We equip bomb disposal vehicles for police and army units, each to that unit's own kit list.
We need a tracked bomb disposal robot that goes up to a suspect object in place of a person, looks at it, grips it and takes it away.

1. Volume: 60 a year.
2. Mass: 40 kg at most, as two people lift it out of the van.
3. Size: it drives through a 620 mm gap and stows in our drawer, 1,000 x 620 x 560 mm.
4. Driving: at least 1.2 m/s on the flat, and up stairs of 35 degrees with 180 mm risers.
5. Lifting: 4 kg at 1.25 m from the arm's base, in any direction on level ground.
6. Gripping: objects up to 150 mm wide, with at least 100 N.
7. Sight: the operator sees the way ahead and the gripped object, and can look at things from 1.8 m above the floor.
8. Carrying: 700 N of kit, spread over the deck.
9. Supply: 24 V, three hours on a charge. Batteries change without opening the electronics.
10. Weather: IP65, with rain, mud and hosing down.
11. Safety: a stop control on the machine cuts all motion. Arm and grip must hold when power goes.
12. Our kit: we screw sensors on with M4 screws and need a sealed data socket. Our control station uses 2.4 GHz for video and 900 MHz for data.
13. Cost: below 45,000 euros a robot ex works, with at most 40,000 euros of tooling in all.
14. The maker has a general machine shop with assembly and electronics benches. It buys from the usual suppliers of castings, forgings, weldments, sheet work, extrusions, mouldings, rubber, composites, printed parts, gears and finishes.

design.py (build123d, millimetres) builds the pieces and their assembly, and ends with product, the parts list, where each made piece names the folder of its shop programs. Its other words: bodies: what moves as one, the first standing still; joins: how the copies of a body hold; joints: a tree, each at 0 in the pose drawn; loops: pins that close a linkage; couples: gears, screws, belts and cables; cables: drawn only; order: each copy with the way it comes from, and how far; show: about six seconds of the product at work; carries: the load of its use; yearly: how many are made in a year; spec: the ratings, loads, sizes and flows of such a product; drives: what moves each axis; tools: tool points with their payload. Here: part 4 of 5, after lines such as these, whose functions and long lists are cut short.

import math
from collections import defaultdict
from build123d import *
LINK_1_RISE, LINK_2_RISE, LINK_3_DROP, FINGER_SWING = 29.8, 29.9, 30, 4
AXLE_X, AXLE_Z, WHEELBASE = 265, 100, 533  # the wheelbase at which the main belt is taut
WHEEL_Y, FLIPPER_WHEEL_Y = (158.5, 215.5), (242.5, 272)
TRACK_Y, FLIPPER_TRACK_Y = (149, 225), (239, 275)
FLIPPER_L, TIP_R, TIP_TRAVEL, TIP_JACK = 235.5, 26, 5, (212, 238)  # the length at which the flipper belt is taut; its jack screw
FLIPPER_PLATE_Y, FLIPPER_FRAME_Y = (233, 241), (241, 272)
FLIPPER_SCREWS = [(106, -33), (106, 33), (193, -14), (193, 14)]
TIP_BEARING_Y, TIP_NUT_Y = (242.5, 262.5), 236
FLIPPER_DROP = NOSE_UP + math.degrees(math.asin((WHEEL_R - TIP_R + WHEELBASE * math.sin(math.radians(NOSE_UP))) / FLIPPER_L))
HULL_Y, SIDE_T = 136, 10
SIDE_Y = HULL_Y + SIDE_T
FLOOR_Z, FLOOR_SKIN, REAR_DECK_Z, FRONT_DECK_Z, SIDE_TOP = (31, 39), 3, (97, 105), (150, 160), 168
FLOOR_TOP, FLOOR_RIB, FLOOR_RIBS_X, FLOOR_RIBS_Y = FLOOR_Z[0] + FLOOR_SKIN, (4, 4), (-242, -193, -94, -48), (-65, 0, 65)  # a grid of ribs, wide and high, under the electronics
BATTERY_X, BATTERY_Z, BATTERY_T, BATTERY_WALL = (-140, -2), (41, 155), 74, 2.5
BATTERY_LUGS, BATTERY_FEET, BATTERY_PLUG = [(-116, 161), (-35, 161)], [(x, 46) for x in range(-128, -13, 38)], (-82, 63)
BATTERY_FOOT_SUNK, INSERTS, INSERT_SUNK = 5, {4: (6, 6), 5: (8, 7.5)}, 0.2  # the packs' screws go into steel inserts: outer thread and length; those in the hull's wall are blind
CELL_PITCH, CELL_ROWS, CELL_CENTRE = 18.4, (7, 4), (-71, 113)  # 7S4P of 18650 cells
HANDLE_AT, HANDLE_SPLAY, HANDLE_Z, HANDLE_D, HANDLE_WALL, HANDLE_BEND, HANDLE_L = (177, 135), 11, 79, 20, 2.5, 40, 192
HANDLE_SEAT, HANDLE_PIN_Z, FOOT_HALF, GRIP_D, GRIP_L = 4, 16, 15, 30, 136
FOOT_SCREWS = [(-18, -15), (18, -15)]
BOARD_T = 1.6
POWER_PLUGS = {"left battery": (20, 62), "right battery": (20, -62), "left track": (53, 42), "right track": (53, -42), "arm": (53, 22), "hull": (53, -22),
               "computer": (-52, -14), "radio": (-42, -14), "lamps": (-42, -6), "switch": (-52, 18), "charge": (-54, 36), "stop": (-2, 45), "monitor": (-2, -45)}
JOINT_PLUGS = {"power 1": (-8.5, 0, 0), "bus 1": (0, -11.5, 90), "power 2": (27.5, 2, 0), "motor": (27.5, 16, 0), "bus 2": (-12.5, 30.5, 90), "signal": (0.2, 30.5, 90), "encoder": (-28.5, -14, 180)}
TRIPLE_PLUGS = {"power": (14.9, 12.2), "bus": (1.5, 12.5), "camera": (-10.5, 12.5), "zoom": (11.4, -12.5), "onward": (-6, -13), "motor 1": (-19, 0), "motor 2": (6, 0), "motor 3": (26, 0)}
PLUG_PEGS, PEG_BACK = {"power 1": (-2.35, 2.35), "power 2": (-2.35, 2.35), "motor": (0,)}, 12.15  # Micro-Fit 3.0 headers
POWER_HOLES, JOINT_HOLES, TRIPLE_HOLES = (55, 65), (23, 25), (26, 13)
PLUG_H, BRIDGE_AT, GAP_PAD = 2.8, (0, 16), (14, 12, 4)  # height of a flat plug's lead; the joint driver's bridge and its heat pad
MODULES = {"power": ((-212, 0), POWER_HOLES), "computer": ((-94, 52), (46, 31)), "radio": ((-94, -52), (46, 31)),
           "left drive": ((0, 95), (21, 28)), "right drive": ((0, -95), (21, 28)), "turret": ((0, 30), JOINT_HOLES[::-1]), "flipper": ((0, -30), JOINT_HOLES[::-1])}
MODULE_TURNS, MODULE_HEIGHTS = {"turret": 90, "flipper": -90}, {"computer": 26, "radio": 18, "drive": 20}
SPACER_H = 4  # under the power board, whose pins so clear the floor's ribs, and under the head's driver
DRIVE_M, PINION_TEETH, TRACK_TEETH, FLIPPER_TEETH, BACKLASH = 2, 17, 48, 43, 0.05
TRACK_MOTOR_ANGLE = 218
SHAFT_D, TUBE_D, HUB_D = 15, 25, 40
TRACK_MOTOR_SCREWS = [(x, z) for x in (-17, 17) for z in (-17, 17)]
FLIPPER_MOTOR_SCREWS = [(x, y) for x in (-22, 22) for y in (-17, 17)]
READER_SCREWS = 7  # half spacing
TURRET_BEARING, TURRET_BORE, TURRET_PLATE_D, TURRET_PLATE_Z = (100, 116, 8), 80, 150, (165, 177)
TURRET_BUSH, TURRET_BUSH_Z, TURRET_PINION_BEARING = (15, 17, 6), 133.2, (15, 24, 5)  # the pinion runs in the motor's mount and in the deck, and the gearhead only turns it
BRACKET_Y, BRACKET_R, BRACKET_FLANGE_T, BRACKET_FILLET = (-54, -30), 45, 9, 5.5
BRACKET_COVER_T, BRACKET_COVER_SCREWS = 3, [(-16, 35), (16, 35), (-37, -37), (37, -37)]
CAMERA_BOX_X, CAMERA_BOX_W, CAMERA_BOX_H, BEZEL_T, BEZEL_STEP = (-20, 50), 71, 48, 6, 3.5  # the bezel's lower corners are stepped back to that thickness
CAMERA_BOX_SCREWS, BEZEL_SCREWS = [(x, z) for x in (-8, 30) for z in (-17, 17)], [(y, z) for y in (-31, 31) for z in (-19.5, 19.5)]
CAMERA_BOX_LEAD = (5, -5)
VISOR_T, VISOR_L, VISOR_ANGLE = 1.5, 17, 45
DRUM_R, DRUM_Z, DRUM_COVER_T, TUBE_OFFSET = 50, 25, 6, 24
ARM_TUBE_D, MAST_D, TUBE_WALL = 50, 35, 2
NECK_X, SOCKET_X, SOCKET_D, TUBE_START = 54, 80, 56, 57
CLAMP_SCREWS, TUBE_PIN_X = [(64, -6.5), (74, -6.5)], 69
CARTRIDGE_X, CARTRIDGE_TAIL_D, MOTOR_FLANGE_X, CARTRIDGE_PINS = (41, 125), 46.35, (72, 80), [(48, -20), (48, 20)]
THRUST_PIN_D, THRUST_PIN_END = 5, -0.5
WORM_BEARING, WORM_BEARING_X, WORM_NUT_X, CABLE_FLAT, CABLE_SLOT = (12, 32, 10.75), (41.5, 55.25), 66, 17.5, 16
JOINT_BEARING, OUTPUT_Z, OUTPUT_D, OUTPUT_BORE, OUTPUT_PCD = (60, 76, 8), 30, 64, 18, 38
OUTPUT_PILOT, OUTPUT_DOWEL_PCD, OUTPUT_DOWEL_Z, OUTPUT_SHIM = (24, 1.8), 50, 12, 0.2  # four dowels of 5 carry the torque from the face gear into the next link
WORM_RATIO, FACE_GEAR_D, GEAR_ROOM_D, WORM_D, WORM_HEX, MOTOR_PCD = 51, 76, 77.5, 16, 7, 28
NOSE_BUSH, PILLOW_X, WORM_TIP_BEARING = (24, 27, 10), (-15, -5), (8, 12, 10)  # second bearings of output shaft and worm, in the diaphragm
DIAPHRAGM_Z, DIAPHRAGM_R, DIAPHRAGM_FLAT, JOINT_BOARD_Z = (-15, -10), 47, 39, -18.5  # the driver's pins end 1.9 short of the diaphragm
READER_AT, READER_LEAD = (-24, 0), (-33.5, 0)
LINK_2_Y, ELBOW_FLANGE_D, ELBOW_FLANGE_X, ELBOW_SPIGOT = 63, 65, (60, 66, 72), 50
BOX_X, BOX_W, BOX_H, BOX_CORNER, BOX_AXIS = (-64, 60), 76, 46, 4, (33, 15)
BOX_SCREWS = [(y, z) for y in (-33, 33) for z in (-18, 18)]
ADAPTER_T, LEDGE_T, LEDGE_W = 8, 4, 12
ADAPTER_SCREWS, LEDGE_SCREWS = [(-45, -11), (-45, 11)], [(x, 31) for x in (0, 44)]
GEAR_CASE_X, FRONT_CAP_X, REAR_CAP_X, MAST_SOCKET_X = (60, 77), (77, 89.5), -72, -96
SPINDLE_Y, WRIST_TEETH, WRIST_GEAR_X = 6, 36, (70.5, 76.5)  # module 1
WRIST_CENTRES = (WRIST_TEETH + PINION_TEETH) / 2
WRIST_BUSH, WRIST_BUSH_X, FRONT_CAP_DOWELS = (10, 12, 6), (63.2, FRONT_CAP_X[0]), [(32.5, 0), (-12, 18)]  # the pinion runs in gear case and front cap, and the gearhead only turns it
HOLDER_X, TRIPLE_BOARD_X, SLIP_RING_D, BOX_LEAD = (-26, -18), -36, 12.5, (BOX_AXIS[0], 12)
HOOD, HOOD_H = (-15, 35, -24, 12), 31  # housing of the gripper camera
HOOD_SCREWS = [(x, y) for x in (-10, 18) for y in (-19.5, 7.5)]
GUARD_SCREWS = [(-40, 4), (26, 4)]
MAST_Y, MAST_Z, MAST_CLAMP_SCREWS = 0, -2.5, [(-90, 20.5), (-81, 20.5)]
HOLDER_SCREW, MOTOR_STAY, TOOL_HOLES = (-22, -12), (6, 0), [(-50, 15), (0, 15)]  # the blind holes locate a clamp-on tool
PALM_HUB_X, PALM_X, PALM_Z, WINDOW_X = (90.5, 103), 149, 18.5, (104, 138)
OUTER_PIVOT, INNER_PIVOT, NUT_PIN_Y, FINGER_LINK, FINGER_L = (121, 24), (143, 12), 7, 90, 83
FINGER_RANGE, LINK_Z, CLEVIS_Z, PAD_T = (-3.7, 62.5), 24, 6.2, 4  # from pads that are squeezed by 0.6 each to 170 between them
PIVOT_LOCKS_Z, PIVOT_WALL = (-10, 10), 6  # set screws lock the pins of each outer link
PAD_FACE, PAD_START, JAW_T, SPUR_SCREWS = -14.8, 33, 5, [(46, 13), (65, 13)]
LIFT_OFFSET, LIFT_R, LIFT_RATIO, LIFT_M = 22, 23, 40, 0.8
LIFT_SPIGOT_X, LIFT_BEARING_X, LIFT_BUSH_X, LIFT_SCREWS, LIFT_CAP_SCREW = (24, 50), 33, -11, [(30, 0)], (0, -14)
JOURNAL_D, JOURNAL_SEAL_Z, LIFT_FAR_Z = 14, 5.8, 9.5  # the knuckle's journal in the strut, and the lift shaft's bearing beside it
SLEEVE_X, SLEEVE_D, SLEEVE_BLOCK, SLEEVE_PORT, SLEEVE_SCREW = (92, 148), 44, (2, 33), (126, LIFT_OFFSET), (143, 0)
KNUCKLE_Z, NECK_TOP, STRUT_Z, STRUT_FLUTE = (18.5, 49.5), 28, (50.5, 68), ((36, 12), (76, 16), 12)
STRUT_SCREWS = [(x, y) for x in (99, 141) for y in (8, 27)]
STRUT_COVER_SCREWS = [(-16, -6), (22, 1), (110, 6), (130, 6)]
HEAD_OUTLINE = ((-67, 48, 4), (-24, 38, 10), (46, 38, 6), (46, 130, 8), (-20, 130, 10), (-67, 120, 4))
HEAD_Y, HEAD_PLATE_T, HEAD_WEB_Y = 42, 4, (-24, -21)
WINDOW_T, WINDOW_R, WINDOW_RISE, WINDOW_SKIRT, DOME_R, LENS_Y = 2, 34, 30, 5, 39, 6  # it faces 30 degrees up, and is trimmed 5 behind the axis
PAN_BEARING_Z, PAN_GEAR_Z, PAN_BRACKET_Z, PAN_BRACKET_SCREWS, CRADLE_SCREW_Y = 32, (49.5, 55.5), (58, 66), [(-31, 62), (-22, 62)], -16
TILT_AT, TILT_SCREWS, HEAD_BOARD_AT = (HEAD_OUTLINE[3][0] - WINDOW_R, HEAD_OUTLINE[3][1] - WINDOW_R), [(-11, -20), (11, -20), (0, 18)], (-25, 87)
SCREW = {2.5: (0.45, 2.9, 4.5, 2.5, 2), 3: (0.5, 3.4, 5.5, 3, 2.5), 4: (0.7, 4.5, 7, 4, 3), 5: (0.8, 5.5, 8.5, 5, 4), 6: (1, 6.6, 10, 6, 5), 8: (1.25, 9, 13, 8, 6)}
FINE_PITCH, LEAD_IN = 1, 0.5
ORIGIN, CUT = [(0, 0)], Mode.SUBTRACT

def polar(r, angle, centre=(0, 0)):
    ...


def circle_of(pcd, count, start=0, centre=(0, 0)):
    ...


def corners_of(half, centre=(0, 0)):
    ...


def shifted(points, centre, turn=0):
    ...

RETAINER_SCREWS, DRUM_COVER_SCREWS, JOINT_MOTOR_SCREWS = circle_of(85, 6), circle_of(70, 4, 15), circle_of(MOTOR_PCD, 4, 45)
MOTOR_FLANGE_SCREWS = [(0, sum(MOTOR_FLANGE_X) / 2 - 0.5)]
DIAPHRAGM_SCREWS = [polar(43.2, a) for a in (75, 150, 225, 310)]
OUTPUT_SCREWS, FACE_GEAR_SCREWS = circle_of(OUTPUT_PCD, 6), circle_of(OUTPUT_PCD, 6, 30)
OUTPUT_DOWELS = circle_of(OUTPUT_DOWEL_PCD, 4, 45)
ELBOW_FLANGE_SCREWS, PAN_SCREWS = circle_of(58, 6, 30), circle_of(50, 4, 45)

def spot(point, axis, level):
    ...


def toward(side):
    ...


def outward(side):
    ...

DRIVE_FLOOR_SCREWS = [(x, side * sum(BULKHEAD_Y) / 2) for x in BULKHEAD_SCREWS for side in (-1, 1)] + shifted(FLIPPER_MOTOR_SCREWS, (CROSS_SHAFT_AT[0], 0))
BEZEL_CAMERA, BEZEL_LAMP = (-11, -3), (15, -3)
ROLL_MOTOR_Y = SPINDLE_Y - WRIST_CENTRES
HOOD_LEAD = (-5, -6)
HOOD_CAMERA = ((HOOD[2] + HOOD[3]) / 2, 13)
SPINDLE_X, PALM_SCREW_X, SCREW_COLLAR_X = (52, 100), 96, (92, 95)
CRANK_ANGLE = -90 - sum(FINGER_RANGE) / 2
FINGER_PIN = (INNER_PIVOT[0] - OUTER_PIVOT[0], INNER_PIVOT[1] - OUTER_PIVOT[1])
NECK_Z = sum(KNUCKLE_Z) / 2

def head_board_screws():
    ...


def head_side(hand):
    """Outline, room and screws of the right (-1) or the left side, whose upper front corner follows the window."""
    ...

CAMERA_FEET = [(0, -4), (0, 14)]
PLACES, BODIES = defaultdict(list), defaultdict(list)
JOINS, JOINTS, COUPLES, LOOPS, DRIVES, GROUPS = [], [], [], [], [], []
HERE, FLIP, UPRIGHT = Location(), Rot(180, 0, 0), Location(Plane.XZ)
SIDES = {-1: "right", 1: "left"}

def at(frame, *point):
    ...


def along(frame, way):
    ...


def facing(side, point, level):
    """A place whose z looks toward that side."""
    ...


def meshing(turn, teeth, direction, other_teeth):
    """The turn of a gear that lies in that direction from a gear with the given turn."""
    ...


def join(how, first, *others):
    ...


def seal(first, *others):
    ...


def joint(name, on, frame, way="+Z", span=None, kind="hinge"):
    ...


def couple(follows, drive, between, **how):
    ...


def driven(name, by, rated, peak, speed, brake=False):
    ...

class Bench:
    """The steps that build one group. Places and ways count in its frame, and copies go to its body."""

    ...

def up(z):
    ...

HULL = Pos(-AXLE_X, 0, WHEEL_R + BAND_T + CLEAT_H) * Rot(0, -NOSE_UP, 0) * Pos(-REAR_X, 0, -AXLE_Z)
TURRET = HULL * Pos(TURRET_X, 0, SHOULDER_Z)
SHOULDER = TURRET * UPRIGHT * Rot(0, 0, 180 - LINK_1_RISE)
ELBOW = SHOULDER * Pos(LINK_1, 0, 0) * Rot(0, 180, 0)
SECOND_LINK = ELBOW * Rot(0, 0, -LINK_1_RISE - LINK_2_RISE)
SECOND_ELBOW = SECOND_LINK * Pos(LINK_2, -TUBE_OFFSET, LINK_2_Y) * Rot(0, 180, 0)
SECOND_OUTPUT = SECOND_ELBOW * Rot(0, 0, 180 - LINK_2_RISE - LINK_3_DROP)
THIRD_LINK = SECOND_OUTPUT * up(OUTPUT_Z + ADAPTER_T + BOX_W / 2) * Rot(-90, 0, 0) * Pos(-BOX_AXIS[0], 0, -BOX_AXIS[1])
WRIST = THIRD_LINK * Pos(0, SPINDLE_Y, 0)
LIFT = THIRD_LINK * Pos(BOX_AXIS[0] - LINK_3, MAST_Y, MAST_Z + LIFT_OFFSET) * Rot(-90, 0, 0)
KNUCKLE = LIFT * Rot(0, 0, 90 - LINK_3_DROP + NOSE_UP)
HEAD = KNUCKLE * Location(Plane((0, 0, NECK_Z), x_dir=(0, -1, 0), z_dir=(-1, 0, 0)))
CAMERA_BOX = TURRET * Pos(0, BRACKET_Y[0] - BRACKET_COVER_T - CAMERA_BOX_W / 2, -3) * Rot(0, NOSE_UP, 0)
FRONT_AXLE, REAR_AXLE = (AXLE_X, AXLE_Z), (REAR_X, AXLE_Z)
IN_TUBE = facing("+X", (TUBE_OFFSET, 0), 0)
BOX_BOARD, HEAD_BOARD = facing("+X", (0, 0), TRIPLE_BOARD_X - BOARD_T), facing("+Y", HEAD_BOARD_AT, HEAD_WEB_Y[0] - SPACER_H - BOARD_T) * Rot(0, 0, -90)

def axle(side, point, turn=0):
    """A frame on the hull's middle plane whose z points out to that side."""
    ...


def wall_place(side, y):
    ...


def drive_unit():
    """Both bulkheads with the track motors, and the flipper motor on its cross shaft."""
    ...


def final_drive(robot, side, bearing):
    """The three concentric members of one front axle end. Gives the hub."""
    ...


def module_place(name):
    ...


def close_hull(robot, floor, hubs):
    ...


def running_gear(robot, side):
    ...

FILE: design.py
def flipper(robot, side):
    hand, frame = SIDES[side], axle(side, FRONT_AXLE, -FLIPPER_DROP)
    track, tip = f"{hand} track", f"{hand} tip roller"
    robot.frame, robot.body = frame, "flippers"
    robot.put("Hub O-ring", up(WHEEL_Y[1] - 1.3), None)
    robot.put("Wheel spacer")
    group = Bench(f"{hand} flipper", frame, "flippers")
    group.put("Flipper plate")
    jack = group.copy("Set screw M3x20", facing("-X", (0, TIP_JACK[1]), FLIPPER_L - 4 - 20), None)
    group.step([jack], [(-40, 0, 0), (0, 0, -30)], None)
    lattice = group.put("Flipper frame")
    group.screws("Tapping", 4.2, 19, "-Z", FLIPPER_PLATE_Y[0], FLIPPER_SCREWS)
    join("glue", lattice, group.put("Flipper panel", up(FLIPPER_FRAME_Y[1] - 1)))
    group.frame = frame * Pos(FLIPPER_L, 0, 0)
    wheel = Bench(tip, group.frame, "flippers")
    roller = wheel.put("Tip roller", body=tip)
    join("press", roller, wheel.bearing("688", up(TIP_BEARING_Y[0]), "flippers", "-Z", outer_body=tip)[0])
    wheel.put("Tip spacer", up(TIP_BEARING_Y[0] + 5))
    join("press", roller, wheel.bearing("688", up(TIP_BEARING_Y[1]), "flippers", outer_body=tip)[0])
    wheel.put("Tip shim", up(TIP_BEARING_Y[1] + 5))
    wheel.screws("Button", 8, 40, "+Z", TIP_BEARING_Y[1] + 5.5, ORIGIN)
    wheel.put("Tip shim", up(FLIPPER_PLATE_Y[1] + 1), "-Z")
    wheel.put("Tip washer", up(FLIPPER_PLATE_Y[1]), "-Z")
    group.take(wheel)
    group.put("Tip nut", up(TIP_NUT_Y) * FLIP, "-Z")
    joint(tip, "flippers", group.frame, (0, 0, side))
    robot.take(group)
    robot.frame, robot.body = axle(side, FRONT_AXLE, TRACK_MOTOR_ANGLE), track
    robot.put("Shaft O-ring", up(FLIPPER_PLATE_Y[1] - 1), None, body="flippers")
    robot.put("Flipper thrust washer", up(FLIPPER_PLATE_Y[1] + 0.1))
    robot.put("Wheel insert")
    big = robot.put("Flipper wheel")
    robot.put("Hub cap", up(FLIPPER_WHEEL_Y[1] - 4))
    robot.screws("Button", 6, 16, "+Z", FLIPPER_WHEEL_Y[1] - 1, ORIGIN)
    robot.frame = frame
    belt, _ = robot.moulded("Flipper belt", "Flipper track", up(sum(FLIPPER_TRACK_Y) / 2) * (FLIP if side > 0 else HERE), None, body="flippers")
    couple(tip, track, [big, roller], belt=belt)


def battery_and_handle(robot, side):
    hand, out = SIDES[side], outward(side)
    robot.frame, robot.body = HULL, "hull"
    pack = Bench(f"{hand} battery", HULL, "hull")
    lid = pack.put("Battery lid", wall_place(side, SIDE_Y + (BATTERY_WALL if side > 0 else 0)))
    join("glue", lid, pack.put("Battery plug", facing(out, BATTERY_PLUG, side * SIDE_Y), out), pack.put("Cell block", facing(out, CELL_CENTRE, side * (SIDE_Y + BATTERY_WALL)), out),
         pack.put(f"{hand.title()} battery case", wall_place(side, SIDE_Y), out, 90))
    pack.put("Battery O-ring", facing(out, BATTERY_PLUG, side * (SIDE_Y - 4)), None)
    robot.take(pack, out, 150)
    robot.screws("Cap", 5, 80, out, side * (SIDE_Y + BATTERY_T - 4), BATTERY_LUGS)
    robot.screws("Cap", 4, 75, out, side * (SIDE_Y + BATTERY_T - BATTERY_FOOT_SUNK), BATTERY_FEET)
    frame = HULL * Pos(HANDLE_AT[0], side * HANDLE_AT[1], FRONT_DECK_Z[1]) * Rot(0, 0, -side * HANDLE_SPLAY)
    robot.frame = frame * Rot(0, 0, 90 - 90 * side)
    foot = robot.put("Handle foot")
    robot.screws("Cap", 5, 16, "+Z", 6, FOOT_SCREWS)
    handle, end = Bench(f"{hand} handle", frame, "hull"), facing("-X", (0, HANDLE_Z), -HANDLE_L)
    tube = handle.put("Handle")
    join("glue", tube, handle.put("Handle grip", end * up(-GRIP_L - 2), "-X", 150))
    join("press", tube, handle.put("Handle plug", end, "-X"))
    robot.take(handle)
    join("glue", foot, tube)  # epoxy fills the seat, and the cross screw backs it up
    robot.screws("Cap", 4, 30, "-X", -FOOT_HALF, [(0, HANDLE_PIN_Z)])


def arm_joint(name, frame, fixed, moving, output, motor):
    """One worm joint on the bench. Gives its group, its housing and its motor's two parts."""
    group, rotor, seat_z = Bench(name + " joint", frame, fixed), name + " motor", DRUM_Z - JOINT_BEARING[2]
    housing = group.put("Joint housing")
    outer, inner = group.bearing("joint", up(seat_z), moving)
    seal(housing, group.put("Joint retainer", up(DRUM_Z)))
    group.screws("Countersunk", 3, 10, "+Z", DRUM_Z + 4, RETAINER_SCREWS)
    sealed = Bench(name + " output", output, moving)
    shaft = sealed.put("Output shaft")
    sealed.put("Joint O-ring", up(DRUM_Z + 2.2), None)
    sealed.put("Joint shim", up(DRUM_Z), "-Z")  # chosen for each bearing, so that its inner ring is nipped by 0.02 when the face gear lies on the shaft
    dowels = [sealed.put("Dowel 5x22", Pos(*point, OUTPUT_DOWEL_Z)) for point in OUTPUT_DOWELS]
    join("press", shaft, *dowels)
    group.take(sealed)
    group.frame, group.body = output, moving
    gear = group.put("Face gear", way="-Z")
    group.screws("Countersunk", 5, 16, "-Z", 9, FACE_GEAR_SCREWS)
    join("glue", gear, *dowels)  # gap-filling retaining compound in the four holes sets once the screws are tight, so that all dowels bear without play
    join("press", housing, outer)
    join("press", shaft, inner)
    join("glue", shaft, group.put("Joint encoder ring", up(1), "-Z"))
    group.frame, group.body = frame, fixed
    wall = Bench(name + " diaphragm", frame, fixed)
    join("press", wall.put("Diaphragm"), wall.put("Bush 24", up(DIAPHRAGM_Z[0])), wall.put("Needle bearing", IN_TUBE * up(PILLOW_X[0]), "-X", 14))
    wall.put("Encoder reader", Pos(*READER_AT, DIAPHRAGM_Z[1]))
    wall.screws("Cap", 2.5, 8, "+Z", DIAPHRAGM_Z[1] + 3, [(READER_AT[0], way * READER_SCREWS) for way in (-1, 1)])
    group.take(wall, "-Z")
    group.screws("Countersunk", 3, 10, "-Z", DIAPHRAGM_Z[0], DIAPHRAGM_SCREWS)
    drive = Bench(name + " drive", frame * IN_TUBE, fixed)
    cartridge = drive.put("Motor cartridge")
    front = drive.bearing("30201", up(WORM_BEARING_X[0]), rotor, "-Z")
    worm = drive.put("Joint worm", way="-Z", body=rotor)  # a tube through the cartridge's rib backs the cone
    rear = drive.bearing("30201", up(WORM_BEARING_X[1]), rotor)  # the cup is pressed against the cartridge's face, and the cone against the worm's tip
    cups, cones = zip(front, rear)
    drive.put("Worm nut", up(WORM_NUT_X), body=rotor)  # sets both bearings free of play, and is locked with threadlocker
    flanged = Bench(name + " motor on its flange", drive.frame, fixed)
    flanged.put("Motor flange")
    parts = flanged.unit(motor, motor + " shaft", up(MOTOR_FLANGE_X[1]) * FLIP, rotor)
    flanged.screws("Countersunk", 3, 12, "-Z", MOTOR_FLANGE_X[0], JOINT_MOTOR_SCREWS)
    drive.take(flanged)
    for side in ("+Y", "-Y"):
        drive.screws("Countersunk", 4, 10, side, toward(side).Y * (CARTRIDGE_TAIL_D / 2 - 0.5), MOTOR_FLANGE_SCREWS)
    join("press", cartridge, *cups)
    join("press", worm, *cones)
    group.take(drive, "+X", 90)
    join("press", housing, *(group.put("Dowel 5x50", facing("+Y", point, THRUST_PIN_END), "+Y") for point in CARTRIDGE_PINS))
    joint(rotor, fixed, frame * IN_TUBE * up(MOTOR_FLANGE_X[1]))
    couple(rotor, name, [worm, gear], ratio=WORM_RATIO, unit=True)
    return group, housing, parts


def close_joint(robot, number, frame, body):
    """Once the leads are drawn through both links, the driver goes in and is plugged from the open side."""
    robot.frame, robot.body = frame, body
    join("glue", f"Diaphragm-{number}", robot.put("Gap pad", up(DIAPHRAGM_Z[0]) * FLIP * Pos(*BRIDGE_AT, 0), "-Z", 25))
    robot.put("Joint driver", up(JOINT_BOARD_Z) * FLIP, "-Z", 20)
    robot.screws("Cap", 3, 6, "-Z", JOINT_BOARD_Z - BOARD_T, corners_of(JOINT_HOLES))
    seal(f"Joint housing-{number}", robot.put("Joint cover", up(-DRUM_Z - DRUM_COVER_T), "-Z", 20))
    robot.screws("Countersunk", 3, 12, "-Z", -DRUM_Z - DRUM_COVER_T, DRUM_COVER_SCREWS)


def clamp_joint(link, tube, frame, group, housing):
    link.frame = frame
    link.take(group, "-X", 180)
    link.screws("Countersunk", 4, 10, "+Y", TUBE_OFFSET + SOCKET_D / 2, [(TUBE_PIN_X, 0)])
    link.screws("Cap", 5, 16, "-Z", -7, CLAMP_SCREWS)
    join("clamp", housing, tube)  # with flange sealant on the tube's end


def first_link():
    link = Bench("first link", SHOULDER, "shoulder")
    tube = link.put("First tube", IN_TUBE)
    joint("shoulder", "turret", SHOULDER, "-Z", (-LINK_1_RISE, 180 - LINK_1_RISE))
    joint("elbow", "shoulder", ELBOW, "-Z", (-55, 215))
    group, housing, motor = arm_joint("shoulder", SHOULDER, "shoulder", "turret", TURRET * UPRIGHT, "Shoulder motor")
    clamp_joint(link, tube, SHOULDER, group, housing)
    driven("shoulder", motor, 160, 220, 16, True)
    group, housing, motor = arm_joint("elbow", ELBOW, "shoulder", "elbow", SECOND_LINK, "Elbow motor")
    clamp_joint(link, tube, ELBOW, group, housing)
    driven("elbow", motor, 80, 125, 25, True)
    return link


def second_link():
    link = Bench("second link", SECOND_LINK, "elbow")
    flange = link.put("Tube flange", facing("+X", (0, LINK_2_Y), 0))
    link.frame = SECOND_ELBOW
    tube = link.put("Second tube", IN_TUBE, "-X")
    join("glue", flange, tube)
    joint("second elbow", "elbow", SECOND_ELBOW, "-Z", (-48, 252))
    group, housing, motor = arm_joint("second elbow", SECOND_ELBOW, "elbow", "second elbow", SECOND_OUTPUT, "Elbow motor")
    clamp_joint(link, tube, SECOND_ELBOW, group, housing)
    driven("second elbow", motor, 80, 125, 25, True)
    return link


def camera_box():
    group = Bench("camera box", CAMERA_BOX, "turret")
    box = group.put("Camera box")
    group.frame = CAMERA_BOX * facing("+X", (0, 0), CAMERA_BOX_X[1])
    seal(box, group.put("Camera bezel"))
    group.put("Visor", up(BEZEL_T))
    group.screws("Button", 3, 14, "+Z", BEZEL_T + VISOR_T, [p for p in BEZEL_SCREWS if p[1] > 0])
    group.screws("Button", 3, 10, "+Z", BEZEL_STEP, [p for p in BEZEL_SCREWS if p[1] < 0])
    group.put("Camera", Pos(*BEZEL_CAMERA, BEZEL_T))
    group.put("Lamp", Pos(*BEZEL_LAMP, BEZEL_T))
    group.frame = TURRET
    cover = group.put("Bracket cover", Pos(0, BRACKET_Y[0], 0) * UPRIGHT, "+Y")
    seal(cover, box, "Shoulder bracket-1")
    group.frame = CAMERA_BOX
    group.screws("Countersunk", 4, 10, "+Y", CAMERA_BOX_W / 2 + BRACKET_COVER_T, CAMERA_BOX_SCREWS)
    join("press", cover, group.put("Camera grommet", facing("-Y", CAMERA_BOX_LEAD, CAMERA_BOX_W / 2 + BRACKET_COVER_T + 1), "+Y", 20))
    return group


def nut_place(swing):
    return OUTER_PIVOT[0] - (OUTER_PIVOT[1] - NUT_PIN_Y) / math.tan(math.radians(CRANK_ANGLE + swing))


def gripper():
    hand, nut_x, shaft_axis = Bench("gripper", WRIST, "wrist"), nut_place(FINGER_SWING), facing("+X", (0, 0), 0)
    palm = hand.put("Palm")
    join("press", palm, hand.put("Lead screw seal", shaft_axis * up(SPINDLE_X[1] + 1), "-X"))
    hand.unit("Thrust bearing housing washer", "Thrust bearing shaft washer", shaft_axis * up(SPINDLE_X[1]) * FLIP, "grip motor", "-X")
    nut = hand.put("Grip nut", Pos(nut_x, 0, 0), body="grip")
    screw = hand.put("Lead screw", shaft_axis, "-X", body="grip motor")
    joint("grip", "wrist", WRIST * Pos(nut_x, 0, 0), "+X", [round(nut_place(end) - nut_x, 2) for end in FINGER_RANGE], "slide")
    joint("grip motor", "wrist", WRIST * Pos(nut_x, 0, 0), "+X")
    couple("grip motor", "grip", [screw, nut], ratio=-360 / SCREW[8][0])
    for side, name in SIDES.items():
        hand.frame, finger = WRIST * (FLIP if side < 0 else HERE), f"{name} finger"
        outer, inner = (Pos(*pivot, 0) * Rot(0, 0, FINGER_SWING) for pivot in (OUTER_PIVOT, INNER_PIVOT))
        knuckle = Pos(*polar(FINGER_LINK, FINGER_SWING, OUTER_PIVOT), 0)
        hand.put("Inner link", inner, "+X", body=f"{name} inner link")
        join("press", palm, hand.put("Dowel 4x35", inner * up(-17.5)))
        tip = Bench(finger, hand.frame * knuckle, finger)
        blade = tip.put("Finger")
        join("glue", blade, tip.put("Finger pad", Pos(0, PAD_FACE, 0) * UPRIGHT, "-Y"))
        if side > 0:
            tip.put("Finger spur", Pos(0, PAD_FACE + JAW_T, 0) * Rot(-90, 0, 0), "+Y")
            tip.screws("Button", 3, 6, "+Y", PAD_FACE + JAW_T + 2, [(x, -z) for x, z in SPUR_SCREWS])
        hand.take(tip, "+Y")
        hand.put("Outer link", outer, (*polar(1, CRANK_ANGLE + FINGER_SWING + 180), 0), body=f"{name} outer link")
        join("press", blade, hand.put("Dowel 4x40", knuckle * Pos(*FINGER_PIN, -20), body=finger), hand.put("Dowel 4x50", knuckle * up(-25), body=finger))
        join("press", palm, hand.put("Dowel 4x50", outer * up(-25)))
        for (x, y), body in ((OUTER_PIVOT, None), (polar(FINGER_LINK, FINGER_SWING, OUTER_PIVOT), finger)):
            hand.screws("Set", 3, 4, "+Y", y + PIVOT_WALL, [(x, z) for z in PIVOT_LOCKS_Z], body)
        join("press", nut, hand.put("Dowel 4x50", Pos(nut_x, NUT_PIN_Y, -25), body="grip"))
        joint(f"{name} outer link", "wrist", hand.frame * outer)
        joint(f"{name} inner link", "wrist", hand.frame * inner)
        joint(finger, f"{name} outer link", hand.frame * knuckle)
        LOOPS.append({"between": [f"{name} inner link", finger], "at": at(hand.frame * knuckle, *FINGER_PIN, 0), "axis": along(hand.frame, "+Z")})
        LOOPS.append({"between": [f"{name} outer link", "grip"], "type": "slot", "at": at(hand.frame, nut_x, NUT_PIN_Y, 0), "axis": along(hand.frame, "+Z"),
                      "along": along(hand.frame, (*polar(1, CRANK_ANGLE + FINGER_SWING), 0))})
    return hand


def wrist(box):
    """The gear case with the wrist spindle and both motors. Gives its group and the slip ring's case."""
    group, (low, top) = Bench("wrist drive", THIRD_LINK, "second elbow"), WRIST_GEAR_X
    spindle_axis, motor_axis, turn = facing("+X", (SPINDLE_Y, 0), 0), facing("+X", (ROLL_MOTOR_Y, 0), 0), meshing(0, WRIST_TEETH, 180, PINION_TEETH)
    case = group.put("Gear case")
    join("press", case, group.put("Wrist bush", motor_axis * up(WRIST_BUSH_X[0]), "+X"), *(group.put("Dowel 3x10", facing("+X", point, GEAR_CASE_X[1] - 5), "+X") for point in FRONT_CAP_DOWELS))
    rear = group.bearing("6805", spindle_axis * up(low - 8.5), "wrist", "+X")
    motor = group.unit("Wrist motor", "Wrist motor shaft", motor_axis * up(GEAR_CASE_X[0]), "wrist motor", "-X", turn=turn)
    group.screws("Countersunk", 3, 14, "+X", low - 1.5, circle_of(20, 2, 90, (ROLL_MOTOR_Y, 0)))
    pinion = group.put("Wrist pinion", motor_axis * Rot(0, 0, turn), "+X", body="wrist motor")
    spindle = group.put("Wrist spindle", spindle_axis, "+X", body="wrist")
    front = group.bearing("6805", spindle_axis * up(top + 1.5), "wrist", "+X")
    bushed = Bench("front cap", THIRD_LINK, group.body)
    cap = bushed.put("Front cap")
    join("press", cap, bushed.put("Wrist bush", motor_axis * up(WRIST_BUSH_X[1]), "-X"))
    group.take(bushed, "+X", 60)
    join("press", cap, front[0], group.put("Wrist seal", spindle_axis * up(FRONT_CAP_X[1] - 4), "+X"))
    seal(case, cap, box)
    join("press", case, rear[0])
    join("press", spindle, rear[1], front[1], group.put("Thrust bush", spindle_axis * up(SCREW_COLLAR_X[0]) * FLIP, "+X", body="wrist"))
    joint("wrist", "second elbow", WRIST, "+X")
    joint("wrist motor", "second elbow", THIRD_LINK * motor_axis)
    couple("wrist motor", "wrist", [pinion, spindle], ratio=-WRIST_TEETH / PINION_TEETH)
    driven("wrist", motor, 9, 13, 60, True)
    group.body = "wrist"
    motor = group.unit("Grip motor", "Grip motor shaft", spindle_axis * up(SPINDLE_X[0]), "grip motor", "-X")
    group.screws("Set", 3, 4, "+Y", SPINDLE_Y + 12, [(SPINDLE_X[0] + 4, 0)])
    ring = group.unit("Slip ring case", "Wrist slip ring rotor", spindle_axis * up(SPINDLE_X[0] - 64), "wrist", "-X", fixed_body="second elbow")
    join("glue", motor[0], ring[1])
    driven("grip", motor, 1300, 1900, 4)
    return group, ring[0]


def head():
    group, floor, (near, far) = Bench("head", HEAD, "pan"), HEAD_OUTLINE[1][1], HEAD_WEB_Y
    frame = group.put("Head frame")
    neck = Bench("pan bearing", HEAD, "pan")
    housing = neck.put("Pan housing")
    upper = neck.bearing("6805", up(PAN_BEARING_Z + 9), "head lift")
    post = neck.put("Pan post", body="head lift")  # a tube through the housing's rib backs the inner ring
    lower = neck.bearing("6805", up(PAN_BEARING_Z), "head lift", "-Z")  # one sleeve presses both rings, while post and housing stand on a stepped anvil
    rings = upper, lower
    slip = neck.unit("Slip ring case", "Head slip ring rotor", up(PAN_GEAR_Z[1]), "pan", fixed_body="head lift")
    join("press", housing, *(pair[0] for pair in rings), neck.put("Pan seal", up(NECK_TOP - 0.2), "-Z"))
    join("press", post, *(pair[1] for pair in rings))
    join("glue", post, slip[0])
    group.take(neck, "-Z")
    seal(frame, housing)
    group.screws("Countersunk", 3, 8, "-Z", floor - 3.5, PAN_SCREWS)
    drive, motor_axis, turn = Bench("pan drive", HEAD, "pan"), Pos(-WRIST_CENTRES, 0, 0), meshing(0, WRIST_TEETH, 180, PINION_TEETH)
    join("glue", drive.put("Pan bracket"), slip[1])
    motor = drive.unit("Pan motor", "Pan motor shaft", motor_axis * up(PAN_BRACKET_Z[1]) * FLIP, "pan motor", turn=-turn)
    drive.screws("Set", 3, 4, "+Y", 12, [(-WRIST_CENTRES, sum(PAN_BRACKET_Z) / 2)])
    pinion = drive.put("Small pinion", motor_axis * up(PAN_GEAR_Z[0]) * Rot(0, 0, turn), "-Z", body="pan motor")
    join("glue", pinion, motor[1])
    group.take(drive, [(0, 0, 6.5), (0, 80, 0)])
    group.screws("Countersunk", 3, 10, "-Y", near, PAN_BRACKET_SCREWS)
    joint("pan", "head lift", HEAD)
    joint("pan motor", "pan", HEAD * motor_axis)
    couple("pan motor", "pan", [pinion, post], ratio=WRIST_TEETH / PINION_TEETH)
    driven("pan", motor, 2, 3, 120)
    tilt_axis = Pos(TILT_AT[0], 0, TILT_AT[1])
    motor = group.unit("Tilt motor", "Tilt motor shaft", tilt_axis * Pos(0, near, 0) * UPRIGHT * Rot(0, 180, 0), "tilt", "-Y", turn=180)
    group.screws("Countersunk", 3, 8, "+Y", far, shifted(TILT_SCREWS, TILT_AT))
    eye = Bench("tilting camera", HEAD * tilt_axis, "tilt")
    eye.put("Camera cradle")
    eye.put("Zoom camera")
    eye.screws("Countersunk", 3, 8, "-Z", -17, CAMERA_FEET)
    eye.screws("Set", 4, 8, "+X", 10.5, [(CRADLE_SCREW_Y, 0)])
    group.take(eye, "+Y")
    joint("tilt", "pan", eye.frame, "-Y", (-45, 90))
    driven("tilt", motor, 1, 1.5, 50)  # the motor's worm locks itself
    for point in head_board_screws():
        group.put("Board spacer", facing("-Y", point, near), "-Y")
    group.put("Triple driver", HEAD_BOARD, "-Y")
    group.screws("Cap", 3, 10, "-Y", near - SPACER_H - BOARD_T, head_board_screws())
    join("glue", frame, group.put("Head window", tilt_axis * Pos(0, LENS_Y, 0) * Rot(0, 90 - WINDOW_RISE, 0), spot(polar(1, WINDOW_RISE), "Y", 0)))  # polyurethane bed and seams
    for side, hand in SIDES.items():
        seal(frame, group.put(f"{hand.title()} head plate", wall_place(side, HEAD_Y), outward(side)))
        group.screws("Countersunk", 3, 10, outward(side), side * (HEAD_Y + HEAD_PLATE_T), head_side(side)[2])
    group.frame, group.body = KNUCKLE, "head lift"
    group.put("Knuckle", way="+X")
    for side in ("+Y", "-Y"):
        group.screws("Countersunk", 3, 8, side, toward(side).Y * 16, [(-21.5, NECK_Z)])
    return group

def mast():
    """The third tube with the head's lift drive, strut and head. Gives its group and the tube."""
    tube_axis, body = facing("+X", (LIFT_OFFSET, 0), 0), "second elbow"
    lift = Bench("lift drive", LIFT, body)
    housing = lift.put("Lift housing")
    join("press", housing, lift.put("Worm bush", tube_axis * up(LIFT_BUSH_X), "+X", 70))
    far = lift.bearing("6801", up(LIFT_FAR_Z), "head lift", "-Z")
    axis = Bench("lift shaft", KNUCKLE, "head lift")
    shaft = axis.put("Lift shaft")
    join("press", shaft, axis.put("Key 4x4x14", Pos(3.5, 0, 0), "+X", 10))
    wheel = axis.put("Lift wheel", way="-Z")
    lift.take(axis, "-Z")
    near = lift.bearing("6801", up(-15.5), "head lift", "-Z")
    cap = lift.put("Lift cap", way="-Z")
    join("press", cap, near[0])
    seal(housing, cap)
    lift.screws("Set", 3, 5, "-Y", -LIFT_R, [LIFT_CAP_SCREW])
    worm = lift.put("Lift worm", tube_axis, "+X", 70, "lift motor")
    outer, inner = lift.bearing("688", tube_axis * up(LIFT_BEARING_X), "lift motor", "+X")
    lift.put("Worm spacer", tube_axis * up(LIFT_BEARING_X + 5), "+X")
    motor = lift.unit("Lift motor", "Lift motor shaft", tube_axis * up(LIFT_SPIGOT_X[1]) * FLIP, "lift motor", "+X")
    lift.screws("Set", 3, 6, "+Y", LIFT_OFFSET + 14, [(LIFT_SPIGOT_X[1] - 4, 0)])
    join("press", housing, far[0], outer, lift.put("Lift seal", up(LIFT_FAR_Z + 5.2)))
    join("press", shaft, far[1], near[1])
    join("press", worm, inner)
    joint("head lift", body, LIFT, "-Z", (-55, 105))
    joint("lift motor", body, LIFT * tube_axis)
    couple("lift motor", "head lift", [worm, wheel], ratio=LIFT_RATIO, unit=True)
    driven("head lift", motor, 6, 9, 45)  # it needs no brake: the head's 0.8 N m don't turn worm and gearhead back
    group = Bench("mast", LIFT, body)
    tube, sleeve = group.put("Third tube", tube_axis), group.put("Sleeve", way="-X", travel=140)
    join("glue", tube, sleeve)
    group.screws("Set", 4, 8, "-Y", LIFT_OFFSET - MAST_D / 2 - 8, [SLEEVE_SCREW])
    group.take(lift, "-X", 110)
    seal(tube, housing)
    for side in ("+Y", "-Y"):
        group.screws("Countersunk", 3, 8, side, LIFT_OFFSET + toward(side).Y * MAST_D / 2, LIFT_SCREWS)
    group.take(head())
    group.frame = KNUCKLE
    group.screws("Set", 5, 16, "+X", 21, [(0, 24)], "head lift")
    group.frame = LIFT
    side = Bench("strut", LIFT, body)
    strut = side.put("Strut")
    side.put("Knuckle O-ring", up(STRUT_Z[0] + JOURNAL_SEAL_Z), "-Z")
    join("press", strut, side.put("Bush 14", up(STRUT_Z[0]), "-Z"))
    group.take(side)
    group.screws("Cap", 4, 16, "+Z", STRUT_Z[1] - 9.5, STRUT_SCREWS)
    seal(strut, sleeve, group.put("Strut cover", up(STRUT_Z[1])))
    group.screws("Button", 3, 8, "+Z", STRUT_Z[1] + 1.5, STRUT_COVER_SCREWS)
    return group, tube


def third_link():
    link = Bench("third link", THIRD_LINK, "second elbow")
    box = link.put("Gripper box")
    join("press", box, link.put("Box grommet", facing("-Y", BOX_LEAD, BOX_W / 2), "+Y", 20), link.put("Camera grommet", facing("-Z", HOOD_LEAD, BOX_H / 2 + 1), travel=20))
    group, slip_ring = wrist(box)
    link.take(group, "+X", 110)
    link.screws("Cap", 3, 30, "+X", FRONT_CAP_X[1] - 7.5, BOX_SCREWS)
    join("glue", link.put("Board holder", way="-X"), slip_ring)
    link.screws("Tapping", 2.9, 9.5, "-Z", -BOX_H / 2, [HOLDER_SCREW])
    link.screws("Set", 3, 5, "-Y", -BOX_W / 2, [MOTOR_STAY])
    link.put("Triple driver", BOX_BOARD, "-X")
    link.screws("Tapping", 2.9, 9.5, "-X", TRIPLE_BOARD_X - BOARD_T, corners_of(TRIPLE_HOLES))
    cap = link.put("Rear cap", way="-X")
    link.screws("Cap", 3, 16, "-X", REAR_CAP_X, BOX_SCREWS)
    seal(box, cap, link.put("Camera hood", up(BOX_H / 2)))
    link.screws("Cap", 3, 30, "+Z", BOX_H / 2 + HOOD_H - 4, HOOD_SCREWS)
    link.put("Camera", facing("+X", (HOOD_CAMERA[0], BOX_H / 2 + HOOD_CAMERA[1]), HOOD[1]), "+X", 25)
    link.put("Cable guard", up(-BOX_H / 2), "-Z")
    link.screws("Cap", 3, 8, "-Z", -BOX_H / 2 - 5, GUARD_SCREWS)
    link.take(gripper(), "+X")
    seal("Wrist spindle-1", "Palm-1")
    for side in ("+Z", "-Z"):
        link.screws("Countersunk", 4, 10, side, toward(side).Z * PALM_Z, [(PALM_SCREW_X, SPINDLE_Y)], "wrist")
    group, tube = mast()
    link.take(group, "-X")
    link.screws("Cap", 3, 16, "-Y", MAST_Y - 8, MAST_CLAMP_SCREWS)
    join("clamp", cap, tube)  # with flange sealant on the tube's end
    return link


def mount_arm(robot):
    robot.frame, robot.body = TURRET, "turret"
    robot.take(first_link(), "+Y", 40)
    seal("Shoulder bracket-1", "Output shaft-1")
    robot.screws("Countersunk", 5, 16, "-Y", BRACKET_Y[1] - 6, OUTPUT_SCREWS)
    robot.take(camera_box(), "+X", 120)
    robot.screws("Countersunk", 3, 8, "-Y", BRACKET_Y[0] - BRACKET_COVER_T, BRACKET_COVER_SCREWS)
    robot.frame, robot.body = SECOND_LINK, "elbow"
    hub = robot.put("Elbow hub")
    robot.screws("Countersunk", 5, 16, "+Z", OUTPUT_Z + 6, OUTPUT_SCREWS)
    join("press", hub, robot.put("Bore cap", up(64)))
    robot.take(second_link(), "+X", 30)
    seal(hub, "Output shaft-2", "Tube flange-1")
    for y, z in ELBOW_FLANGE_SCREWS:
        robot.put("Cap screw M4x12", facing("+X", (y, z + LINK_2_Y), ELBOW_FLANGE_X[2]), [(60, 0, 0), (0, 3 * y, 3 * z)])
    robot.frame, robot.body = THIRD_LINK, "second elbow"
    adapter = robot.put("Box adapter", way="-Y")
    join("press", adapter, robot.put("Box grommet", facing("+Y", BOX_LEAD, BOX_W / 2), "-Y", 20))
    seal(adapter, "Output shaft-3", "Gripper box-1")
    robot.screws("Countersunk", 5, 16, "-Y", BOX_W / 2, shifted(OUTPUT_SCREWS, BOX_AXIS))
    robot.take(third_link(), "-Y")
    robot.screws("Countersunk", 4, 12, "+Y", BOX_W / 2 + ADAPTER_T, ADAPTER_SCREWS)
    robot.screws("Cap", 4, 12, "-Z", -BOX_H / 2 - LEDGE_T, LEDGE_SCREWS)
    for number, (frame, body) in enumerate(((SHOULDER, "shoulder"), (ELBOW, "shoulder"), (SECOND_ELBOW, "elbow")), 1):
        close_joint(robot, number, frame, body)


def lay_out():
    robot = Bench("robot", HULL, "hull")
    floor = robot.put("Floor plate")
    unit, bearings = drive_unit()
    robot.take(unit, travel=130)
    robot.screws("Countersunk", 4, 10, "-Z", FLOOR_Z[0], DRIVE_FLOOR_SCREWS)
    close_hull(robot, floor, {side: final_drive(robot, side, bearings[f"{hand} track"]) for side, hand in SIDES.items()})
    for side in SIDES:
        running_gear(robot, side)
        flipper(robot, side)
        battery_and_handle(robot, side)
    mount_arm(robot)
    return GROUPS + robot.steps


ORDER = lay_out()


# ======== Pieces
AL, AL_HARD, AL_SHEET, STEEL = "aluminium 6061-T6", "aluminium 7075-T6", "aluminium 5052-H32", "alloy steel 42CrMo4"
BLACK, NYLON, BRIGHT, DARK_STEEL, RUBBER = "#1d1e20 anodised", "#1a1a1c plastic", "aluminium", "blackened steel", "black rubber"
MADE = {
    (AL, BLACK): ["Right side plate", "Left side plate", "Floor plate", "Tail wall", "Nose wall", "Step wall", "Rear deck", "Front deck", "Right bulkhead", "Left bulkhead",
                  "Handle", "Handle foot", "Turret motor mount", "Turret retainer", "Turret plate", "Shoulder bracket",
                  "Bracket cover", "Camera box", "Camera bezel", "Joint cover", "Joint retainer", "Motor flange", "First tube", "Second tube", "Third tube",
                  "Tube flange", "Box adapter", "Gripper box", "Gear case", "Front cap", "Rear cap", "Camera hood", "Lift housing", "Lift cap", "Knuckle", "Sleeve", "Strut",
                  "Pan housing", "Head frame", "Right head plate", "Left head plate", "Pan bracket", "Camera cradle"],
    (AL_HARD, BLACK): ["Right roller rail", "Left roller rail", "Idler bracket", "Stub axle", "Jack block", "Wheel hub", "Flipper plate", "Wheel insert",
                       "Drive hub", "Joint housing", "Motor cartridge", "Diaphragm", "Output shaft", "Elbow hub", "Palm", "Outer link", "Inner link", "Finger", "Hub cap"],
    (AL, BRIGHT): ["Tip roller"],
    (AL_SHEET, BLACK): ["Hatch", "Bay cover", "Visor", "Strut cover"],
    (AL_SHEET, "#b4b2a8 paint"): ["Flipper panel"],
    (STEEL, DARK_STEEL): ["Cross shaft", "Track pinion", "Turret gear", "Wrist spindle", "Pan post", "Lift shaft"],
    (STEEL, "nickel"): ["Inner shaft", "Flipper tube", "Lead screw"],
    ("case-hardening steel 16MnCr5", DARK_STEEL): ["Inner gear", "Flipper gear", "Hub gear", "Flipper pinion", "Turret pinion", "Wrist pinion", "Small pinion"],
    ("stainless steel 304", "#1d1e20 paint"): ["Finger spur"],
    ("phosphor bronze", "bronze"): ["Grip nut"],
    ("acetal (POM)", "#26272a plastic"): ["Roller", "Wheel spacer"],
    ("PA12", NYLON): ["Flipper wheel", "Flipper frame", "Right battery case", "Left battery case", "Cable guard", "Board holder"],
    ("PP-GF30", NYLON): ["Track wheel"],  # it takes up no water, and so keeps the belt's pitch
    ("ABS", NYLON): ["Battery lid"],
    ("rubber CR", RUBBER): ["Main track", "Flipper track"],
    ("rubber NBR", RUBBER): ["Bay gasket", "Finger pad"],
    ("foam", "#303032 plastic"): ["Handle grip", "Hatch gasket"],
    ("PC", "clear"): ["Head window"],
    ("FR4", "green plastic"): ["Power board", "Joint driver", "Triple driver"],
}
BEARINGS = {"6902": (15, 28, 7), "6804": (20, 32, 7), "6805": (25, 37, 7), "6801": (12, 21, 5), "6802": TURRET_PINION_BEARING, "688": (8, 16, 5), "6808": (40, 52, 7), "30201": WORM_BEARING, "joint": JOINT_BEARING, "turret": TURRET_BEARING}
BEARING_NAMES = {"6808": "sealed thin section bearing 40 x 52 x 7", "30201": "taper roller bearing 30201, 12 x 32 x 10.75",
                 "joint": "slim crossed roller bearing 60 x 76 x 8, full complement", "turret": "slim crossed roller bearing 100 x 116 x 8"}
O_RINGS = {"Joint": (61.9, 1.5), "Turret": (103.9, 1.5), "Hub": (25, 1.8), "Shaft": (15, 1.2), "Knuckle": (14, 1.2), "Battery": (11.6, 1.5)}
LIP_SEALS = {"Hub": (HUB_D, 47, 4), "Wrist": (25, 32, 4), "Lead screw": (8, 12, 3), "Pan": (28, 37, 4), "Lift": (12, 16, 3)}
STANDARDS = {"Cap": "ISO4762", "Countersunk": "ISO10642", "Button": "ISO7380", "Set": "ISO4026", "Tapping": "TAPPING"}
BRIGHT_SCREWS = ("Cap screw M3x12", "Cap screw M4x16", "Cap screw M4x75", "Cap screw M5x80", "Countersunk screw M3x12", "Countersunk screw M4x20", "Set screw M3x4")


def bought(name, finish="steel", material="steel", grams=None, threads=()):
    return {"bought": name, "finish": finish, "material": material, **({"grams": grams} if grams else {}), **({"threads": list(threads)} if threads else {})}


def thread(d, pitch, start, end, male=False):
    return {"male": male, "d": d, "pitch": pitch, "from": list(start), "to": list(end)}


def face_threads(m, depth, points, axis="Z", level=0):
    return [thread(m, SCREW[m][0], spot(p, axis, level), spot(p, axis, level + depth)) for p in points]


def screwed_in(name, d, grams, finish="black plastic"):
    return bought(name, finish, "brass", grams, [thread(d, FINE_PITCH, (0, 0, 0), (0, 0, -8), True)])


def motor(piece, name, grams, threads=(), moving="shaft"):
    return {piece: bought(name, "#44464a paint", "steel", grams, threads), f"{piece} {moving}": bought(name)}


JOINT_WORM_SET, LIFT_WORM_SET = "spiroid worm reducer set 76 mm, 51 to 1, hardened", "worm reducer set, module 0.8, 22 mm centres, 40 to 1"
SLIP_RING = "capsule slip ring 12.5 mm, 12 ways of 2 A"
BOUGHT = {
    **motor("Track motor", "brushless right-angle geared motor 24 V 250 W, 8 to 1, 5.5 N m, with encoder and power-off brake", 1380, face_threads(4, -12.5, TRACK_MOTOR_SCREWS)),
    **motor("Flipper motor", "worm geared motor 24 V 90 W, 13 rpm, 33 N m, hollow output with slip clutch set to 50 N m", 1250,
            face_threads(4, 9.5, FLIPPER_MOTOR_SCREWS, "Y", FLOOR_TOP - AXLE_Z), "output"),
    **motor("Turret motor", "planetary geared motor 36 mm, 24 V 50 W, 25 rpm, 10 N m, with power-off brake and absolute multi-turn encoder", 500, face_threads(3, -7.5, circle_of(MOTOR_PCD, 4))),
    **motor("Shoulder motor", "planetary geared motor 36 mm, 24 V 120 W, 136 rpm, 5.5 N m, with encoder and power-off brake", 640, face_threads(3, -7.5, JOINT_MOTOR_SCREWS)),
    **motor("Elbow motor", "planetary geared motor 36 mm, 24 V 90 W, 212 rpm, 2.7 N m, with encoder and power-off brake", 600, face_threads(3, -7.5, JOINT_MOTOR_SCREWS)),
    **motor("Wrist motor", "planetary geared motor 26 mm, 24 V 20 W, 21 rpm, 4.5 N m, with power-off brake and absolute multi-turn encoder", 215, face_threads(3, -7.5, circle_of(20, 2, 90))),
    **motor("Grip motor", "planetary geared motor 22 mm, 24 V 40 W, 190 rpm, 1.6 N m, with absolute multi-turn encoder", 130),
    **motor("Lift motor", "planetary geared motor 22 mm, 24 V 15 W, 300 rpm, 0.3 N m, with absolute multi-turn encoder", 100),
    **motor("Pan motor", "planetary geared motor 22 mm, 24 V 10 W, 42 rpm, 1.1 N m, with absolute multi-turn encoder", 105),
    **motor("Tilt motor", "worm geared motor 24 V 3 W, 8 rpm, 1 N m, with absolute multi-turn encoder", 90, face_threads(3, -7.5, TILT_SCREWS)),
    "Face gear": bought(JOINT_WORM_SET, grams=190), "Joint worm": bought(JOINT_WORM_SET, grams=88, threads=[thread(12, FINE_PITCH, (0, 0, WORM_NUT_X - 1), (0, 0, MOTOR_FLANGE_X[1] - 2.5), True)]),
    "Worm nut": bought("shaft nut KM1, M12 x 1, 22 x 4", threads=[thread(12, FINE_PITCH, (0, 0, 0), (0, 0, 4))]),
    "Lift wheel": bought(LIFT_WORM_SET, "bronze", "bronze", 70), "Lift worm": bought(LIFT_WORM_SET, grams=26),
    "Encoder reader": bought("absolute magnetic encoder reader 5 V, 17 bit, with turn counter", "black plastic", "plastic", 4),
    "Joint encoder ring": bought("encoder magnet ring 24 x 30 x 4", "dark grey plastic", grams=7),
    "Cross shaft encoder ring": bought("encoder magnet ring 15 x 26 x 4", "dark grey plastic", grams=10),
    "Slip ring case": bought(SLIP_RING, "black plastic", "plastic", 4),
    **{f"{place} slip ring rotor": bought(SLIP_RING, "brass", "plastic") for place in ("Wrist", "Head")},
    "Camera": screwed_in("sealed video camera M16 x 1, 12 V 1.5 W", 16, 22), "Lamp": screwed_in("sealed LED lamp M12 x 1, 12 V 1 W", 12, 10, "clear"),
    "Zoom camera": bought("zoom camera block 10 x, 12 V 3 W", "#44464a paint", "plastic", 60, face_threads(3, 6, CAMERA_FEET, "Z", -13)),
    "Main switch": screwed_in("latching switch M16 x 1 with ring lamp, 24 V 3 A, IP67", 16, 20, "stainless steel"),
    "Stop button": screwed_in("mushroom stop button M16 x 1 in a guard collar, two break contacts, 24 V 3 A, IP65", 16, 40, "red plastic"),
    "Tail socket": screwed_in("sealed circular socket M16 x 1 with cap, 8 A", 16, 25), "Vent plug": screwed_in("membrane vent M12 x 1", 12, 4),
    "Video antenna": screwed_in("whip antenna 2.4 GHz, M12 x 1 foot", 12, 25), "Data antenna": screwed_in("whip antenna 900 MHz, M12 x 1 foot", 12, 30),
    "Computer": bought("embedded computer 12 V 10 W with inertial sensor, four video inputs, RS-485 and a monitor port", "#8a8d92 paint", "aluminium", 230),
    "Radio": bought("data and video radio 12 V 8 W", "#8a8d92 paint", "aluminium", 170),
    "Track drive": bought("brushless servo drive 24 V, 15 A, 30 A peak, with brake output and shunt regulator", "#2c4a78 paint", "aluminium", 110),
    "Cell block": bought("lithium-ion pack 7S4P 25.2 V 10 Ah with protection board and thermistor", "#3f7fb5 plastic", "lithium-ion cells", 1350),
    "Battery socket": bought("blind-mate power socket M20 x 1, 40 A", "black plastic", "brass", 25, [thread(20, FINE_PITCH, (0, 0, 0), (0, 0, SIDE_T), True)]),
    "Battery plug": bought("blind-mate power plug, 40 A", "black plastic", "plastic", 12),
    "Roller pin": bought("shoulder screw 8 x 50, M6, ISO 7379", DARK_STEEL, threads=[thread(6, 1, (0, 0, 0), (0, 0, -11), True)]),
    "Tip nut": {"bought": "ISO4032 M8"},
    **{f"Dowel {size}": {"bought": f"ISO2338 {size}"} for size in ("3x10", "4x35", "4x40", "4x50", "5x16", "5x22", "5x50", "8x55")},
    **{f"Thread insert M{m}": bought(f"solid thread insert M{m} in M{across}, {length:g} long, self-locking", "stainless steel", "stainless steel",
                                     threads=[thread(d, SCREW[d][0], (0, 0, 0), (0, 0, length), d > m) for d in (across, m)]) for m, (across, length) in INSERTS.items()},
    "Key 5x5x32": bought("parallel key 5 x 5 x 32, DIN 6885"), "Key 4x4x14": bought("parallel key 4 x 4 x 14, DIN 6885"), "Key 4x4x28": bought("parallel key 4 x 4 x 28, DIN 6885"),
    "Main belt": bought("timing belt 640 H 150, neoprene with glass cords", RUBBER, "rubber CR"), "Flipper belt": bought("timing belt 335 H 075, neoprene with glass cords", RUBBER, "rubber CR"),
    "Circlip 25": {**bought("external circlip 25 x 1.2, DIN 471", DARK_STEEL, "spring steel"), "flexible": True},
    "Hub shim": bought("shim ring 40 x 43.5 x 0.5"), "Tip shim": bought("shim ring 8 x 10 x 0.5"), "Tip washer": bought("shim ring 8 x 14 x 1, DIN 988"), "End washer": bought("washer 5.3 x 18 x 1.2"),
    "Tip spacer": bought("spacer sleeve 8 x 10 x 15"), "Pinion spacer": bought("spacer sleeve 15 x 18 x 13"), "Board spacer": bought("aluminium round spacer M3 x 4, plain, outside 6", BRIGHT, "aluminium"),
    "Flipper thrust washer": bought("thrust washer 15.2 x 30 x 1.4", "bronze", "bronze"),
    "Bush 15": bought("wrapped bush 15 x 17 x 15", "bronze"), "Bush 25": bought("wrapped bush 25 x 28 x 20", "bronze"), "Bush 14": bought("wrapped bush 14 x 16 x 5", "bronze"),
    "Flanged bush 15": bought("wrapped flanged bush 15 x 17 x 12", "bronze"), "Flanged bush 25": bought("wrapped flanged bush 25 x 28 x 16.5", "bronze"),
    "Turret bush": bought("wrapped bush 15 x 17 x 6", "bronze"), "Wrist bush": bought("wrapped bush 10 x 12 x 6", "bronze"),
    "Bush 24": bought("wrapped bush 24 x 27 x 10", "bronze"), "Needle bearing": bought("needle roller bearing 8 x 12 x 10, in a drawn cup", grams=3),
    "Joint shim": bought("shim ring 60 x 64 x 0.2"), "Gap pad": bought("thermal gap pad 14 x 12 x 4, 6 W/m K", "grey rubber", "silicone"),
    **{f"Thrust bearing {washer} washer": bought("thrust ball bearing F8-16M, 8 x 16 x 5") for washer in ("housing", "shaft")},
    "Thrust bush": bought("sintered flanged bush 8 x 12 x 6", "bronze", "bronze"), "Worm bush": bought("sintered bush 6 x 12 x 4", "bronze", "bronze"),
    "Worm spacer": bought("spacer ring 13 x 15.8 x 4"),
    **{f"{place} seal": bought("lip seal G {} x {} x {}".format(*size), RUBBER, "rubber NBR") for place, size in LIP_SEALS.items()},
    **{f"{place} O-ring": {"bought": "ORING {}x{}".format(*size)} for place, size in O_RINGS.items()},
    "Box grommet": bought("cable grommet 11 x 14 x 6", RUBBER, "rubber NBR"), "Camera grommet": bought("flanged cable grommet 8 x 10 x 8", RUBBER, "rubber NBR"),
    "Handle plug": bought("rubber plug for a 15 mm bore", RUBBER, "rubber EPDM", 3), "Bore cap": bought("rubber-covered end cap 50 x 7", RUBBER, "rubber NBR", 14),
    **{f"Bearing {size} {ring} ring": bought(BEARING_NAMES[size]) if size in BEARING_NAMES else {"bought": f"BEARING {size}"} for size in BEARINGS for ring in ("outer", "inner")},
    **{piece: {"bought": f"{STANDARDS[piece.split()[0]]} {piece.split()[2]}", "finish": "stainless steel" if piece.startswith("Button") else "zinc steel" if piece in BRIGHT_SCREWS else DARK_STEEL} for piece in PLACES if piece.split()[0] in STANDARDS and " screw " in piece},
}
PIECES = {**{name: {"folder": name.lower().replace(" ", "_"), "material": material, "finish": finish} for (material, finish), names in MADE.items() for name in names}, **BOUGHT}
PIECES["Lead screw"]["threads"] = [thread(8, 1.25, (0, 0, 106.7), (0, 0, 136), True)]
PIECES["Grip nut"]["threads"] = [thread(8, 1.25, (-5, 0, 0), (5, 0, 0))]


def copies(piece, part):
    return [place * part for place in PLACES[piece]]


# ======== Cables
BEND_RADIUS = 3.2  # in diameters
# Single cores of 6, 2.5, 0.75 and 0.35 mm2 in PTFE; round leads of 10, 4, 6 and 4 thin cores; the thickness of a ribbon
HEAVY, THICK, CORE, FINE = 4.5, 3, 1.7, 1.3
FEEDBACK, LEAD, SIGNAL, THIN, RIBBON = 4, 3.2, 2.6, 1.6, 1.25
CABLES = []


def cable(d, *legs, cores=1):
    """A cable with rounded corners, or a bundle of cores round that line. Each leg is a body, a frame and corners in that frame."""
    marks = [(body, Vector(at(frame, *p))) for body, frame, *points in legs for p in points]
    ways = [(b - a).normalized() for (_, a), (_, b) in zip(marks, marks[1:])]
    for k, place in enumerate(circle_of(d / math.sin(math.pi / cores), cores, 45) if cores > 1 else ORIGIN):
        aside = Plane((0, 0, 0), z_dir=ways[0]).from_local_coords(place)
        through = [(marks[0][0], marks[0][1] + aside, ways[0])]
        for (body, p), u, v in zip(marks[1:], ways, ways[1:]):
            lean, reach = aside.dot(v) / (1 + u.dot(v)), BEND_RADIUS * d * math.tan(math.radians(u.get_angle(v)) / 2)
            corner, aside = p + aside - u * lean, aside - (u + v) * lean
            through += [(body, corner - u * reach, u), (body, corner + v * reach, v)] if reach > 0.3 else [(body, corner, (u + v).normalized())]
        through.append((marks[-1][0], marks[-1][1] + aside, ways[-1]))
        CABLES.append({"d": d, "finish": "red rubber" if k % 2 else "blue rubber" if d == SIGNAL else RUBBER,
                       "through": [[body, [round(c, 2) for c in p], [round(c, 4) for c in way]] for body, p, way in through]})


def from_flat_plug(board_place, plug):
    """Where a lead starts in a joint driver's plug, and the corner at which it turns once it is out."""
    *lead, way = JOINT_PLUGS[plug]
    return [at(board_place, *polar(reach, way, lead), BOARD_T + PLUG_H) for reach in ((-PEG_BACK, 7.8) if plug in PLUG_PEGS else (-4, 7.8 if plug == "encoder" else 8.5))]


def from_triple_plug(board_place, plug, high):
    """From a plug of a triple driver out to that height over the board."""
    x, y = TRIPLE_PLUGS[plug]
    return [at(board_place, *point) for point in ([(x, y, -1.6), (x, y - 11.5, -1.6), (x, y - 11.5, -high)] if plug == "power" else [(x, y, 0), (x, y, -high)])]


def riser(module, plug, high):
    """From a plug of a board on the floor up to that height."""
    place = module_place(module)
    points = [at(place, *POWER_PLUGS[plug], BOARD_T)] if module == "power" else from_flat_plug(place, plug)
    return points + [(*points[-1][:2], high)]


def from_top(module, x, y, high):
    """From a socket on top of a bought unit up to that height."""
    cx, cy = MODULES[module][0]
    return [(cx + x, cy + y, z) for z in (FLOOR_Z[1] + MODULE_HEIGHTS[module.split()[-1]], high)]


CHANNEL_Y = 31  # between the flipper motor and each track motor
